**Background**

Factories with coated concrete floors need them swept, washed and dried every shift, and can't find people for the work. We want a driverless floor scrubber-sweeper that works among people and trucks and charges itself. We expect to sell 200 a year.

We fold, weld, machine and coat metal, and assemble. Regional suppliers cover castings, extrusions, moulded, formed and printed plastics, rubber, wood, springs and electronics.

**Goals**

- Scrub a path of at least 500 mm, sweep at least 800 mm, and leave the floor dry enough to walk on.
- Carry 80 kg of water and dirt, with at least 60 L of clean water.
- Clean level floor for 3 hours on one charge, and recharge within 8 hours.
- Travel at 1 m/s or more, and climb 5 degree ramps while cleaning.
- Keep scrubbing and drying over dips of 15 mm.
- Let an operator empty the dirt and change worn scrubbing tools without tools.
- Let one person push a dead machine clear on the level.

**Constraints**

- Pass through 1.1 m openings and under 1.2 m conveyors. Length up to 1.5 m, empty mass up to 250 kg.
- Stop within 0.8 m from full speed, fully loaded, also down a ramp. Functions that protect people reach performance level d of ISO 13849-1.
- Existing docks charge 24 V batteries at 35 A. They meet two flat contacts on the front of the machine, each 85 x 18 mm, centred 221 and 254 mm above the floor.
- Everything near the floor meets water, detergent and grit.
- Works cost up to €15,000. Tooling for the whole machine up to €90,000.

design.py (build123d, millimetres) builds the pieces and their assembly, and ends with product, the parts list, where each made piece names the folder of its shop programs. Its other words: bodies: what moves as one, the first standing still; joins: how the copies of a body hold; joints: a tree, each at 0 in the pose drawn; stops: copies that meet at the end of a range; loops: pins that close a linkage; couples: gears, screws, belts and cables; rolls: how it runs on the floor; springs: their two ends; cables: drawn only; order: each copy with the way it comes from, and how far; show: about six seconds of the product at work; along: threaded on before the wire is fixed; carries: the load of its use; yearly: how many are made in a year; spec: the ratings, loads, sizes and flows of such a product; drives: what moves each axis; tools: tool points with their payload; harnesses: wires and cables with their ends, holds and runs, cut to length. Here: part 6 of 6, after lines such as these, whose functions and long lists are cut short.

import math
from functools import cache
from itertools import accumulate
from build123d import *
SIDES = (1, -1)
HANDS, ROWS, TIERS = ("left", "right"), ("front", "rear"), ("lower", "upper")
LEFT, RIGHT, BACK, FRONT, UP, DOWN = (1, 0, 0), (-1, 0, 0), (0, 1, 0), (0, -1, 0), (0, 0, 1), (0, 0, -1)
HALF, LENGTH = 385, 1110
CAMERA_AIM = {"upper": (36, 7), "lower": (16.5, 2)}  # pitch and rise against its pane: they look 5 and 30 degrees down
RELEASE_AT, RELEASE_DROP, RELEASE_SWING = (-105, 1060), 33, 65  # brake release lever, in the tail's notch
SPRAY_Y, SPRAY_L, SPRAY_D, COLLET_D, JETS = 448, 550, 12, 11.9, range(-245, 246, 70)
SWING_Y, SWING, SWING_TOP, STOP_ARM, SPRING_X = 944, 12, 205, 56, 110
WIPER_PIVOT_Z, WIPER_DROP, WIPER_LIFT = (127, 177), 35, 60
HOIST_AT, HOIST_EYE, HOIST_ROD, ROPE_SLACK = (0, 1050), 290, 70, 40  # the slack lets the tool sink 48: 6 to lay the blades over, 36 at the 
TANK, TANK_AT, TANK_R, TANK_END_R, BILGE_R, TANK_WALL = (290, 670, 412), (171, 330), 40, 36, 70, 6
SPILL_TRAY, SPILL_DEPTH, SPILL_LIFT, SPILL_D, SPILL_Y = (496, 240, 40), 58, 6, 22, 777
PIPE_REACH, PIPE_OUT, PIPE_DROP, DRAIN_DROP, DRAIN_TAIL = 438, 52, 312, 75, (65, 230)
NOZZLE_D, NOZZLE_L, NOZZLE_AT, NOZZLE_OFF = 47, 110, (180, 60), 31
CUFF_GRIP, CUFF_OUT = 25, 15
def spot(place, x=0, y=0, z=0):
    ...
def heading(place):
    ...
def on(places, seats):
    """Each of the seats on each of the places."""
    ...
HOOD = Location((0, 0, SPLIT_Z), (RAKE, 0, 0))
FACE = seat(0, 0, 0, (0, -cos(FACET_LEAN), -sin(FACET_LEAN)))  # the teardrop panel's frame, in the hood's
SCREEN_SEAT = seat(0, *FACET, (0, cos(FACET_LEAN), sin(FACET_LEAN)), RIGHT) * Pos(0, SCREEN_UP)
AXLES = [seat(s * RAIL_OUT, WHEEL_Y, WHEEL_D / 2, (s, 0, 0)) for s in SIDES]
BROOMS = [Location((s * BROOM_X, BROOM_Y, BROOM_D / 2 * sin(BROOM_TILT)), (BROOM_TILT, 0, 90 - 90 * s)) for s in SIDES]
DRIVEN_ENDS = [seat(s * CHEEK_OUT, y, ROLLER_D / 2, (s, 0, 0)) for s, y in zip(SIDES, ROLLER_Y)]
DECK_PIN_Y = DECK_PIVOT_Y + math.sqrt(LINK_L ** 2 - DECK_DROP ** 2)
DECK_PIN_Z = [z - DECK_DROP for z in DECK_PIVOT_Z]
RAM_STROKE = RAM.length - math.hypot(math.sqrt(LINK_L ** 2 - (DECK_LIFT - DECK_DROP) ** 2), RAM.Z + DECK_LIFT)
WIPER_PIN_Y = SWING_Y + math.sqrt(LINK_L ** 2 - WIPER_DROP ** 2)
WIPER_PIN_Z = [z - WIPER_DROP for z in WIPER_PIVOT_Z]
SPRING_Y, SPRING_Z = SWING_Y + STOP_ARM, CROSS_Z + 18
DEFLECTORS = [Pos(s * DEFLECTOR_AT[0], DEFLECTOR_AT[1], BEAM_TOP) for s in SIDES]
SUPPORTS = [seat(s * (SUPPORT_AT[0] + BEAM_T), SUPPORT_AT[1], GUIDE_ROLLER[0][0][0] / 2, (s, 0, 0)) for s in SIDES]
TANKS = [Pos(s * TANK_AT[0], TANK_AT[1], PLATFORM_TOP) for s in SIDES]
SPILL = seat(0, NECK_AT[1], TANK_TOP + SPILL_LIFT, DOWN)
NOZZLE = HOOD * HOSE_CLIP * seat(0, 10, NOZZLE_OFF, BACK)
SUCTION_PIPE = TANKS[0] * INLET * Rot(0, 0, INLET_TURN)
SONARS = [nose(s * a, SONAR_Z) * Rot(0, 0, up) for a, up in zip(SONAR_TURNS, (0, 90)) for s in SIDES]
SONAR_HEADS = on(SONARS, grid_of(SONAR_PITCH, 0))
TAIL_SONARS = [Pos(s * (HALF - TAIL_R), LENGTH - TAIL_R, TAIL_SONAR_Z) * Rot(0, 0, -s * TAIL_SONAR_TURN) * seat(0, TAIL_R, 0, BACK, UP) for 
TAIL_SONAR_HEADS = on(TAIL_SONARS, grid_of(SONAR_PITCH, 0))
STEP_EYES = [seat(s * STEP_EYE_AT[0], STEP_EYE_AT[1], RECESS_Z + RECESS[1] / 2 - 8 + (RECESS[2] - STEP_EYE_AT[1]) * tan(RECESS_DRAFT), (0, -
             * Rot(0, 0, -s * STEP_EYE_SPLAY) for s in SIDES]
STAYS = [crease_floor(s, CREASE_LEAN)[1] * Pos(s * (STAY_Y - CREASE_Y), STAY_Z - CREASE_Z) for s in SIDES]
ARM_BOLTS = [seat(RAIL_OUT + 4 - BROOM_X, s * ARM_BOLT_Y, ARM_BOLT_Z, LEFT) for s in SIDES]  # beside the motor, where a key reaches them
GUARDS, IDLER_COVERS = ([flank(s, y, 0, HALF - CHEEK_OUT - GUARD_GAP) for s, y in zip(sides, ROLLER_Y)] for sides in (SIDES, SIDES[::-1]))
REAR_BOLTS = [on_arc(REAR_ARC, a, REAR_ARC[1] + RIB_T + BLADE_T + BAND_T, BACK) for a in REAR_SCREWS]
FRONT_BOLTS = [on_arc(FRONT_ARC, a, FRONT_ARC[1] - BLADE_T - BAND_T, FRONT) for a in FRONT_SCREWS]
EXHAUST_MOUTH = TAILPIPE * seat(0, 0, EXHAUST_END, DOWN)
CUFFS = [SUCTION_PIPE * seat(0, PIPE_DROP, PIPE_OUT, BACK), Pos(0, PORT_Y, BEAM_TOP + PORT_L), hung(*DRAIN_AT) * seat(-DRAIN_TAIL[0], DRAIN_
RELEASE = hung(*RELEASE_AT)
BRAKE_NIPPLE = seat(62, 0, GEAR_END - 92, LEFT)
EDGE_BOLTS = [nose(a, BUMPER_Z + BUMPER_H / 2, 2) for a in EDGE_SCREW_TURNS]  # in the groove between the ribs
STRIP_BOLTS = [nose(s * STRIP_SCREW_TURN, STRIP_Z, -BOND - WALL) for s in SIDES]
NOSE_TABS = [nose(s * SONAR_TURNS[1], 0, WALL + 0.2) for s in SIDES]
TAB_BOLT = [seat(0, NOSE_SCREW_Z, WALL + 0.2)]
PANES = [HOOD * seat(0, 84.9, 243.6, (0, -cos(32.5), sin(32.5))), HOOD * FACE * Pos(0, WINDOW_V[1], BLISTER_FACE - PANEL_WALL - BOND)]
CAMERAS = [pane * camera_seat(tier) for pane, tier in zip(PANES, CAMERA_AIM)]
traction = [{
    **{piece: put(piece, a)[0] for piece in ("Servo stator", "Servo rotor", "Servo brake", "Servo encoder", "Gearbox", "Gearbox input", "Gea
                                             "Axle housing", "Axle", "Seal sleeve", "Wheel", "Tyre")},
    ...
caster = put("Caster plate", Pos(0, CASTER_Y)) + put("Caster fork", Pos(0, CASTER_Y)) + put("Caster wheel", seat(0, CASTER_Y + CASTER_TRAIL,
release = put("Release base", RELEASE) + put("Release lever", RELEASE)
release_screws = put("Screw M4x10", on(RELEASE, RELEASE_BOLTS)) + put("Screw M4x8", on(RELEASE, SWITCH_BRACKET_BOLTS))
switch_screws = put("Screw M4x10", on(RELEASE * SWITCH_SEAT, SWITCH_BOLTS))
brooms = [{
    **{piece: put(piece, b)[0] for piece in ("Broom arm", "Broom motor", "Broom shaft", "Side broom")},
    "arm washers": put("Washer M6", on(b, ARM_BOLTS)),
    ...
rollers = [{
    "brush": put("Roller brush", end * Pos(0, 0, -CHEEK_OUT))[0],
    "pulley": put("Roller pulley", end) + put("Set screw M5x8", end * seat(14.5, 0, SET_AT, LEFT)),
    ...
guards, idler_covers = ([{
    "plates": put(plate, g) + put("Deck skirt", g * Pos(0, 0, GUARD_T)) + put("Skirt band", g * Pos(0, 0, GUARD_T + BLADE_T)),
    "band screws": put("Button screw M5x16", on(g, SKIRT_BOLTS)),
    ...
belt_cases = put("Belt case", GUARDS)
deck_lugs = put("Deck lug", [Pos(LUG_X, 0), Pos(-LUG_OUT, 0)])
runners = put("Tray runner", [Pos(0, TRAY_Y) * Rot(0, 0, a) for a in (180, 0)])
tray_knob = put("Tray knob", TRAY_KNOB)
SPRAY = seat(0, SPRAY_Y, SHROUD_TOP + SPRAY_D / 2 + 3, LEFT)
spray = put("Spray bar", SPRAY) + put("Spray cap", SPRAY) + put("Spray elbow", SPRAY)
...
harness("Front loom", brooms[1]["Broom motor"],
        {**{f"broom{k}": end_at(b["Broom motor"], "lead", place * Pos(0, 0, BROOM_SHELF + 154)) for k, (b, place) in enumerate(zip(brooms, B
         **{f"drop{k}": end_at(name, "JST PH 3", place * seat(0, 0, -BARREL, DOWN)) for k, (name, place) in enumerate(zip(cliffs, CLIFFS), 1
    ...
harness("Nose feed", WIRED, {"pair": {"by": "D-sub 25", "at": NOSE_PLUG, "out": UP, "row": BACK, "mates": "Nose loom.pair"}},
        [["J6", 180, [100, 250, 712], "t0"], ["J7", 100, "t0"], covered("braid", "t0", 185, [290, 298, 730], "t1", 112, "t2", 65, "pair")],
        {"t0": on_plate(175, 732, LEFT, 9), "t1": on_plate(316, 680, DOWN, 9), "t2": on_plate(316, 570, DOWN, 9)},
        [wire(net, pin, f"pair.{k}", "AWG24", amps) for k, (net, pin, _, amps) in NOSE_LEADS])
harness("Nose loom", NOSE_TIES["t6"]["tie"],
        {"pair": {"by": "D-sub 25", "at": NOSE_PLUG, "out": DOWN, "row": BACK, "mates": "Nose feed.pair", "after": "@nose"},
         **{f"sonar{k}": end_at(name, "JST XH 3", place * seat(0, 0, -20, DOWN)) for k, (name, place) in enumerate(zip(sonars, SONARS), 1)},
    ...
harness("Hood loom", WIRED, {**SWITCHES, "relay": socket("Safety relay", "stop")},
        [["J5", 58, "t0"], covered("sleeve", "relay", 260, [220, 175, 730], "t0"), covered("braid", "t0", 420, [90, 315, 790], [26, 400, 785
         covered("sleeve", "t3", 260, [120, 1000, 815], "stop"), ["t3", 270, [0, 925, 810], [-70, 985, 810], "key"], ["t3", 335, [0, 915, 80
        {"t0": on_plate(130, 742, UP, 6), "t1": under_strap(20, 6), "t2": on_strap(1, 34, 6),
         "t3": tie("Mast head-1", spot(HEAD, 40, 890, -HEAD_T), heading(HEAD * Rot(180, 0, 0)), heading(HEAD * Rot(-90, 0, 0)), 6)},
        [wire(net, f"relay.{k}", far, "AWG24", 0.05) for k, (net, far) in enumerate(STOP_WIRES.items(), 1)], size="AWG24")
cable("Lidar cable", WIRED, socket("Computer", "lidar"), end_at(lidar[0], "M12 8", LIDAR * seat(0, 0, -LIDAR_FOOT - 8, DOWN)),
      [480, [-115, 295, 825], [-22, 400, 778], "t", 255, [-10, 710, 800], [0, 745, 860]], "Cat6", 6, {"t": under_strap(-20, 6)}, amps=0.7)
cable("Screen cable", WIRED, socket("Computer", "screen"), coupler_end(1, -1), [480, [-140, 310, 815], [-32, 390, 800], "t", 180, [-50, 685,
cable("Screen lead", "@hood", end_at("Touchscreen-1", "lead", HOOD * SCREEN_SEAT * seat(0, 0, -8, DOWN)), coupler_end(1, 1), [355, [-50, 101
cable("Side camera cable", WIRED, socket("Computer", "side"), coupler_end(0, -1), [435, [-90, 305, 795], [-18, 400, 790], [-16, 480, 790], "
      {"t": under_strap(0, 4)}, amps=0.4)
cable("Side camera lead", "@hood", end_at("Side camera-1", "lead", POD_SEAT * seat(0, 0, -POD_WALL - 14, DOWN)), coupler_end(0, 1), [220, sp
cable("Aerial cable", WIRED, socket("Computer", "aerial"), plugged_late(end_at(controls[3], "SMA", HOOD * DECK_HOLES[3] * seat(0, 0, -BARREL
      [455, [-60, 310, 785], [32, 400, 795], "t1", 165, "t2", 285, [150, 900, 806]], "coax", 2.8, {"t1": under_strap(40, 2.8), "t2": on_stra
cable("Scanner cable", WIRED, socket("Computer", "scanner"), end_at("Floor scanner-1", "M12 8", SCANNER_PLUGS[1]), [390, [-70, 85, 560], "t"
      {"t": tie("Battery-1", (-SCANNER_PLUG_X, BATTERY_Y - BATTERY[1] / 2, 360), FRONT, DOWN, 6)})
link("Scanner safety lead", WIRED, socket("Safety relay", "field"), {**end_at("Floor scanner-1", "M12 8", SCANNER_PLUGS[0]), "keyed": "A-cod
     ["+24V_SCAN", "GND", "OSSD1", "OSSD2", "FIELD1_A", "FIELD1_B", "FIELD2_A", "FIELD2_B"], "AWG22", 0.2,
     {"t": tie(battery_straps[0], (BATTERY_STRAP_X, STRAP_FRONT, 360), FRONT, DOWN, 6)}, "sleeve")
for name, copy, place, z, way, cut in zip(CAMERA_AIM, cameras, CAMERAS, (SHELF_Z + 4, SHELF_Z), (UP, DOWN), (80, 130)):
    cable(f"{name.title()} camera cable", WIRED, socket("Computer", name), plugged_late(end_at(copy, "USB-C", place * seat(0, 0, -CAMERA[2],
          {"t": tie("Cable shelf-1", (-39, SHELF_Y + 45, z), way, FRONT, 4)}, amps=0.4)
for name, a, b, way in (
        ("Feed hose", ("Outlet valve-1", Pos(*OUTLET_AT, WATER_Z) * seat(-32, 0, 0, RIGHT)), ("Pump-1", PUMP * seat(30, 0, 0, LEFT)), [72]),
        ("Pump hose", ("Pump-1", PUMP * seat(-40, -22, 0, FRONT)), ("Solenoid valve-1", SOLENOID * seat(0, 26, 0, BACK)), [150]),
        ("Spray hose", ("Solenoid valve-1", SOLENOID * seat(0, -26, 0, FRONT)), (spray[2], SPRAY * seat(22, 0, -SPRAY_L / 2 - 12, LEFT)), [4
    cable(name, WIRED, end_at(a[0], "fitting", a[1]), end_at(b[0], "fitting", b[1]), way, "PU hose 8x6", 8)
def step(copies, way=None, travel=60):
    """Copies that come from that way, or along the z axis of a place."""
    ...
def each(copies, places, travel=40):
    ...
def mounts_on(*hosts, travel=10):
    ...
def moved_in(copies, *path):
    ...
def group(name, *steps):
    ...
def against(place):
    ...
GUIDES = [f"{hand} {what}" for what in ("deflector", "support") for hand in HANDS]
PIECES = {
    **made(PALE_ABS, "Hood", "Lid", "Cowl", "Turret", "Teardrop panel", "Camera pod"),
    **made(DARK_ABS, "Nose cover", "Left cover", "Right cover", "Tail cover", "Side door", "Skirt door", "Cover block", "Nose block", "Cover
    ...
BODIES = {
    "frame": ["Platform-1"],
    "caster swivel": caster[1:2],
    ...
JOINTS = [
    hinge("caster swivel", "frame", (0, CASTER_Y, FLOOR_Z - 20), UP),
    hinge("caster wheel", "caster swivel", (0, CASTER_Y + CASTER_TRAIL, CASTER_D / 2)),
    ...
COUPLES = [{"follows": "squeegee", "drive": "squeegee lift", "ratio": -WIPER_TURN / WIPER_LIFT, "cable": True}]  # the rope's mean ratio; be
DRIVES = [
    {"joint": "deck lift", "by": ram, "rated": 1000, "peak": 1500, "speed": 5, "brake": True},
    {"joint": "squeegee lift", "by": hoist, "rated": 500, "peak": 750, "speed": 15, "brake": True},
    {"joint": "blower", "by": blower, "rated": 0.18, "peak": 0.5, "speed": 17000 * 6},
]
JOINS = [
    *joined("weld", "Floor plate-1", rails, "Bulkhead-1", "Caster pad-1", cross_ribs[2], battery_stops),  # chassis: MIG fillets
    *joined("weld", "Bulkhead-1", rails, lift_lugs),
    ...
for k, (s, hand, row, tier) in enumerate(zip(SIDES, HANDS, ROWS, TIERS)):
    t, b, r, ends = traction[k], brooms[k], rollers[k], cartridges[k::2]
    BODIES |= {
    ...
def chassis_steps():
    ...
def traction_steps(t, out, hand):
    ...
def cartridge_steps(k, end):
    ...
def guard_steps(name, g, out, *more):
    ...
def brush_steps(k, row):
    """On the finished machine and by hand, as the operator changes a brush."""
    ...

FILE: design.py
def deck_steps():
    steps = [step("Deck shroud-1"), step("Left cheek-1", LEFT), step("Right cheek-1", RIGHT), step(deck_lugs, UP), step(runners, DOWN),
             group("spray bar", step(spray[0]), step(spray_clips[0], LEFT, 260), step(spray_clips[1], RIGHT, 260), step(spray[1], LEFT), step(spray[2], RIGHT)),
             step("@spray bar", UP), step(clip_screws, UP), step(clip_nuts, DOWN)]
    steps += [group("actuator", step(ram), *[step(pair, way, 20) for pair, way in zip(zip(*ram_bushes), (LEFT, RIGHT))]), step("@actuator", UP, 200),
              step(ram_spacers[1], UP, 200), *linkage_steps(deck_pins, deck_links)]
    for k, (r, g, end, out, hand) in enumerate(zip(rollers, guards, DRIVEN_ENDS, GUARDS, HANDS)):
        steps += [*cartridge_steps(k, end), moved_in(r["motor"], [-6 * v for v in heading(end)], (0, 0, 150)), step(r["screws"], end), step([r["pulley"][0], r["pinion"][0]], end),
                  step([r["pulley"][1], r["pinion"][1]], UP, 20), {"put": r["belt"], "in_place": "wound"},  # an endless belt, looped on with the motor slid down
                  *guard_steps(f"{hand} guard", g, out, step(belt_cases[k], against(out)))]
    return [
        group("deck", *steps), step("@deck", DOWN, 400),
        moved_in(ram_spacers[0], (0, -12, -30), (0, 0, -320)), *[step(pin[0], RIGHT, 480) for pin in deck_pivots], *[moved_in(pin[1:], (0, 40, 0), (0, 0, -350)) for pin in deck_pivots],
        group("tray", step("Tray-1"), step("Tray end-1", RIGHT), step("Tray front-1", LEFT)), step("@tray", LEFT, 720), step(tray_knob, LEFT),
    ]


def linkage_steps(pins, tiers):
    steps = [step(pin[0], RIGHT, 165) for pin in pins]
    for tier in tiers:
        for link, out, inward in zip(tier, (LEFT, RIGHT), (RIGHT, LEFT)):
            steps += [group(link[0].replace("-", " "), step(link[0]), step(link[1:], inward, 20)), step("@" + link[0].replace("-", " "), out, 15)]
    return steps + [step([pin[1:] for pin in pins], BACK, 20)]


def squeegee_steps():
    tool = [step("Squeegee beam-1"), step("Rear rib-1", DOWN), step("Front rib-1", DOWN), step(["Suction port-1", support_arms], UP, 80),
            step(["Rear blade-1", "Front blade-1"], DOWN, 80), step(["Rear band-1", "Front band-1"], DOWN, 80), *each(rear_screws + front_screws, REAR_BOLTS + FRONT_BOLTS, 15)]
    for g, place in zip(guides, DEFLECTORS + SUPPORTS):
        tool += [*[step(g[part], place, 50) for part in ("bush", "roller", "washer", "screw")], step(g["nut"], against(place), 12)]
    return [
        group("linkage", step("Swing bracket-1"), step("King pin-1", UP), step("Stop pin-1", UP), step("Squeegee carrier-1", BACK),
              *linkage_steps(wiper_pivots + wiper_pins, wiper_links)), step("@linkage", DOWN, 250),
        step(king_cap[0], UP, 30), step(king_cap[1], UP, 30), step(springs, UP, 30),
        group("squeegee", *tool, step(beam_knobs, UP)), step("@squeegee", BACK, 250), step(hoist, UP, 130), step(hoist_screws, UP, 30),
    ]


def broom_steps(b, place):
    out = place * ARM_BOLTS[0]
    return [moved_in(b["Broom arm"], [10 * v for v in heading(out)], (0, 30, 0), (0, 30, -240)), step(b["arm washers"], out, 30), step(b["arm screws"], out, 30),
            moved_in([b["Broom motor"], b["Broom shaft"]], [50 * v for v in heading(place)], [120 * v for v in heading(out)]),
            step(b["screws"], against(place)), step(b["Side broom"], against(place)), step(b["hub screw"], against(place), 80)]


def exhaust_steps():
    clamp = pipe_clamps[2]
    return [group("exhaust", step("Exhaust hose-1"), step("Hose band-1", BACK, 30)), moved_in("@exhaust", (0, -22, 0), (0, 0, -380)),
            step(clamp["halves"], DOWN, 140), step(clamp["screws"], FRONT, 80), step(clamp["nuts"], BACK, 20), step("Silencer-1", DOWN, 30)]

def water_steps():
    drain, suction, _ = pipe_clamps
    return [
        group("recovery tank", step(tanks[0]), step(tank_seals[:2], DOWN), step(tank_seals[3], BACK), step(float_seals[0], UP), step(floats[0], UP, 150),
              step("Standpipe-1", DOWN, 420), step("Suction pipe-1", BACK, 500)),
        group("clean tank", step(tanks[1]), step(tank_seals[2], DOWN), step(float_seals[1], UP), step(floats[1], UP, 420)),
        *[group(f"{row} strap", step(strap), step(pads, DOWN), *more) for row, strap, pads, more in zip(ROWS, tank_straps, tank_pads, (mounts_on(tank_straps[0]), []))],
        group("tanks", step("@recovery tank"), step("@clean tank", RIGHT), *[step(f"@{row} strap", UP, 420) for row in ROWS]), moved_in("@tanks", (0, 0, 66), (0, -800, 0)),
        group("drain", step("Drain valve-1"), step(drain["halves"][0], RIGHT), step(drain["halves"][1], LEFT)), moved_in("@drain", (0, 0, -48), (0, 330, 0)),
        moved_in(drain["screws"], (-110, 0, 0), (0, 300, 0)), step(drain["nuts"], LEFT, 20),
        moved_in(suction["halves"][1], [-60 * v for v in heading(CUFFS[0])], (0, -21, 0), (300, 0, 0)), step(suction["halves"][0], BACK),
        step(suction["screws"], BACK, 80), moved_in(suction["nuts"], (0, -9, 0), (0, 0, 60)),
        *each(cuffs, CUFFS, 30), moved_in("Outlet valve-1", (0, 0, -50), (0, 330, 0)), moved_in(outlet_screws, (0, 0, -115), (0, 330, 0)), step(strap_screws, UP, 30),
        group("release switch", step("Switch bracket-1"), step("Release switch-1", LEFT), step(switch_screws, RIGHT, 30)),
        step(release, DOWN, 30), step(release_screws[:4], DOWN, 30), step("@release switch", DOWN, 140), step(release_screws[4:], DOWN, 30), step(couplers, UP, 30), *mounts_on(tank_straps[1]),
    ]


def mouth_steps():
    """Through the hatch and by hand, as they are taken out for rinsing."""
    return [moved_in(shut_off, (0, 0, 12.5), (0, -181, 0), (34, 0, 0), (0, 0, 240)), step("Basket-1", UP, 220),
            *[one for hand, lid, gasket in zip(HANDS, tank_lids, lid_gaskets) for one in (group(f"{hand} tank lid", step(lid), step(gasket, DOWN)), step(f"@{hand} tank lid", UP))]]


def electrics_steps():
    above = list(units.values())[:-2]
    return [
        group("panel", step("Electrics panel-1"), step(standoffs, BACK), {"put": ["Panel trim-1"], "in_place": "wound"},  # pushed on round the edge
              *mounts_on("Electrics panel-1"), step(["Controller board-1", [u[0] for u in above]], FRONT), step([board_screws, [u[1:] for u in above]], FRONT, 100),
              step(branch_fuses, FRONT), step("Cable shelf-1", FRONT), step(shelf_screws, FRONT, 30)),
        step("@panel", FRONT, 320), step(panel_screws, FRONT, 30),  # the looms' front ends are drawn through its window as it comes
        step("Floor scanner-1", DOWN), step(scanner_screws, UP, 30),
        moved_in("Battery-1", (0, 0, 8), (0, -300, 0)), *[group(f"{hand} strap", step(strap), step(foam, DOWN)) for hand, strap, foam in zip(HANDS, battery_straps, battery_pads)],
        *[step(f"@{hand} strap", FRONT, 320) for hand in HANDS], step(battery_screws[::2], UP, 250), step(battery_screws[1::2], FRONT, 320),
        step(cliffs, DOWN), step(cliff_nuts, UP, 40),
        group("contacts", step("Contact block-1"), step(contacts, FRONT), step([contact_screws, contact_studs], BACK), step(contact_nuts, BACK, 30)),
        step("@contacts", FRONT), step(insulator_screws, DOWN, 30),
        *mounts_on("Cable shelf-1", "Battery-1", battery_straps),
    ]


def cover_steps():
    steps = [
        group("spill tray", step("Spill tray-1"), step("Spill outlet-1", UP), {"put": neck_seals, "in_place": "wound"}), step("@spill tray", UP, 100),  # trim is pushed on round the edge
        group("tail", step("Tail cover-1"), step(blocks[3], FRONT), *each(tail_sleeves, TAIL_SONAR_HEADS), *each(tail_sonars, map(against, TAIL_SONARS))),
        step("@tail", BACK, 130), step(block_screws[3], UP, 40),
    ]
    for k, (hand, out, inward) in enumerate(zip(HANDS, (LEFT, RIGHT), (RIGHT, LEFT))):
        steps += [group(f"{hand} side", step(f"{hand.title()} cover-1"), step([blocks[1 + k], packers[k]], inward)), step(f"@{hand} side", out),
                  step(block_screws[1 + k], UP, 40), step(side_screws[k], out)]
    for tier, place, camera, holder, screws in zip(CAMERA_AIM, CAMERAS, cameras, cradles, camera_screws):
        steps += [group(f"{tier} camera", step(holder), step(camera, place), step(screws, against(place)))]
    steps += [
        group("teardrop", step("Teardrop panel-1"), *each(panes, map(against, PANES)), *[step(f"@{tier} camera", against(HOOD * FACE)) for tier in CAMERA_AIM]),
        group("pod", step("Camera pod-1"), step("Side camera-1", RIGHT, 120)),
        group("hood", step("Hood-1"), step("@teardrop", against(HOOD * FACE)), step("@pod", (1, 0, 1)), step(["Touchscreen-1", "Hose clip-1"], HOOD * SCREEN_SEAT),
              step(hose_clip_screws, HOOD * SCREEN_SEAT), step([screen_screws, hose_clip_nuts], against(HOOD * SCREEN_SEAT)),
              step([controls, cowl_posts], HOOD), step([control_nuts, cowl_screws[0], "Hood seal-1"], against(HOOD))),
        step("@hood", HOOD, 560), step(hood_screws, HOOD), *each(hood_knobs, STAYS), step("Drain nozzle-1", NOZZLE, 130), *mouth_steps(),
        group("roof", step("Cowl-1"), step("Turret-1", HOOD), {"put": ["Turret trim-1"], "in_place": "wound"}, *[step(pair, HOOD) for pair in zip(fixed_leaves, lid_leaves)],
              step("Lid-1", against(HOOD)), step(["Lid plate-1", "Cowl plate-1"], against(HOOD)), step(hinge_screws, HOOD), step(hinge_nuts, against(HOOD))),
        step("@roof", HOOD, 200), step(cowl_screws[1], HOOD),
        group("nose", step("Nose cover-1"), *each(step_eyes, map(against, STEP_EYES)), step([blocks[0], "LED strip-1", "Spot lamp-1"], BACK, 240), step(door_seals, BACK),
              step(["Light diffuser-1", "Dock receiver-1"], FRONT), *each(strip_screws, STRIP_BOLTS), *each(strip_nuts, map(against, STRIP_BOLTS)),
              *each(sleeves, SONAR_HEADS), *each(sonars, map(against, SONARS)), *mounts_on("Nose cover-1")),
        step("@nose", FRONT, 260), step(block_screws[0], DOWN, 100), *each(nose_screws, on(NOSE_TABS, TAB_BOLT)),  # it comes off alone, unplugged through the left door: behind it are battery and electrics
        *[one for k, row in enumerate(ROWS) for one in brush_steps(k, row)],
    ]
    for k, (hand, out, inward) in enumerate(zip(HANDS, (LEFT, RIGHT), (RIGHT, LEFT))):
        for name, door, held_by in ((f"{hand} door", doors[k], magnets[k]), (f"{hand} skirt door", skirts[k], skirt_magnets[k])):
            steps += [group(name, step(door), step(held_by, inward)), step(f"@{name}", out)]
    return steps


product = {
    "name": "Driverless floor scrubber-sweeper",
    "yearly": 200,
    "pieces": PIECES,
    "bodies": BODIES,
    "joins": JOINS,
    "joints": JOINTS,
    "couples": COUPLES,
    "drives": DRIVES,
    "loops": [
        {"between": ["upper deck links", "deck"], "at": [0, DECK_PIN_Y, DECK_PIN_Z[1]], "axis": LEFT},
        {"between": ["deck lift", "deck"], "at": [0, DECK_PIN_Y, DECK_PIN_Z[0]], "axis": LEFT},  # the deck hangs at the end of the eye's slot, and may ride up it
        {"between": ["upper squeegee links", "squeegee"], "at": [0, WIPER_PIN_Y, WIPER_PIN_Z[1]], "axis": LEFT},
    ],
    "stops": [{"joint": "squeegee swing", "at": s * SWING, "between": ["Stop pin-1", "Cross member-1"]} for s in SIDES] + [{"joint": "lid", "at": 0, "between": ["Lid-1", "Hood-1"]}],
    "springs": [{"copy": name, "from": ["squeegee swing", [s * 4, SPRING_Y, SPRING_Z]], "to": ["frame", [s * (SPRING_X - 4), SPRING_Y, SPRING_Z]]} for s, name in zip(SIDES, springs)],
    "rolls": {"along": FRONT, "wheels": [*([f"{hand} wheel", t["Tyre"]] for hand, t in zip(HANDS, traction)), ["caster wheel", caster[2]],
                                         *([name, g["roller"]] for name, g in zip(GUIDES[2:], guides[2:]))]},
    "tools": [{"on": tanks[1], "at": spot(TANKS[1], 0, TANK[1] / 2, TANK[2] / 2), "payload_kg": 80}],  # 68 L of clean water, and what the other tank and the tray pick up, at one point
    "carries": [{"on": ["Platform-1"], "newtons": 800}],
    "harnesses": HARNESSES,
    "cables": [
        {"d": 3, "finish": "stainless steel", "through": [["squeegee lift", [*HOIST_AT, HOIST_EYE], [0, 0.5, -0.85]],
                                                          ["squeegee", [HOIST_AT[0], WIPER_PIN_Y, WIPER_PIN_Z[1]], [0, 0.5, -0.85]]]},  # lifting rope, with a swaged loop through the rod's eye and one round the upper pin
        {"d": 40, "finish": "black rubber", "through": [["frame", spot(CUFFS[0], 0, 0, CUFF_OUT), heading(CUFFS[0])],
                                                        ["squeegee", spot(CUFFS[1], 0, 0, CUFF_OUT), DOWN]]},  # hollow, corrugated stretch hose
        {"d": 40, "finish": "black rubber", "through": [["frame", spot(CUFFS[2], 0, 0, CUFF_OUT), heading(CUFFS[2])], ["frame", [-70, LENGTH + 35, 385], [-0.8, 0, 0.6]],
                                                        ["frame", spot(NOZZLE, 0, 0, -NOZZLE_L), heading(NOZZLE)]]},  # drain hose, clipped up above the water; hollow
        {"d": SPILL_D, "finish": "black rubber", "through": [["frame", spot(SPILL, 0, 0, 30), DOWN], ["frame", [0, 625, 590], [0, 0.9, -0.45]],
                                                             ["frame", [0, SPILL_Y, 410], DOWN], ["frame", [0, SPILL_Y, 140], DOWN]]},  # from the spill tray to the floor ahead of the squeegee; hollow
        *[{"d": 5, "finish": "black plastic", "through": [["frame", spot(axle * BRAKE_NIPPLE), UP], ["frame", via, way], ["frame", spot(RELEASE, s * 8, -50, -RELEASE_DROP), BACK]]}
          for s, axle, via, way in zip(SIDES, AXLES, ([0, 935, 285], [-85, 930, 275]), ([-0.85, 0.4, 0.35], [-0.4, 0.5, 0.75]))],  # Bowden cables that lift the brakes, for pushing by hand
    ],
    "order": [
        *chassis_steps(),
        step(blower, DOWN), step(["Pump-1", "Solenoid valve-1", "Servo drive-1", "Brush drive-1"], DOWN),
        step([blower_screws, pump_screws, units["Brush drive"][1:]], DOWN, 380), moved_in(units["Servo drive"][1:], (0, 0, -80), (0, 300, 0)),
        *exhaust_steps(),
        *squeegee_steps(),
        *[one for t, out, hand in zip(traction, AXLES, HANDS) for one in traction_steps(t, out, hand)],
        *deck_steps(),
        *water_steps(),
        *electrics_steps(),
        group("bumper", step("Bumper bar-1"), step("Bumper web-1", DOWN), step(bumper_stays, UP), step("Scanner guard-1", DOWN, 110), step("Safety edge-1", FRONT),
              *each(edge_screws, EDGE_BOLTS)),
        step("@bumper", DOWN, 180), step(skid_washers, DOWN, 170), step([bumper_screws, skid_screws], DOWN, 170),
        step(lug_washers, BACK, 15), step(lug_nuts, BACK, 15),
        *[one for b, place in zip(brooms, BROOMS) for one in broom_steps(b, place)],
        *cover_steps(),
    ],
    "show": [
        {"move": {"deck lift": round(RAM_STROKE - 0.5), "squeegee lift": WIPER_LIFT}, "seconds": 1},
        {"light": True, "move": {"roll": 250}, "seconds": 1},
        {"move": {"deck lift": 0, "squeegee lift": 0}, "seconds": 1},
        *[{"move": {"roll": 250 + 350 * k, "squeegee swing": swing, "blower": 1800 * k, **{f"{hand} broom": 540 * k for hand in HANDS}, **{f"{row} roller": 1080 * k for row in ROWS}},
           "seconds": 1.2, "steady": True} for k, swing in ((1, 8), (2, -8), (3, 0))],
    ],
    "spec": {
        "grams": 210000, "volts": 24, "run_hours": 3, "size": [None, 1230, 1055],
        "flows": [{"of": "air", "bar": 0.15, "in": spot(SUCTION_PIPE, 0, PIPE_DROP - 3, PIPE_OUT), "out": spot(EXHAUST_MOUTH, 0, 0, -3)},  # a vacuum
                  {"of": "water", "bar": 1, "in": spot(SPRAY, 19, 0, -SPRAY_L / 2 - 12), "out": spot(SPRAY, 1 - SPRAY_D / 2, 0, JETS[-1])}],
    },
}
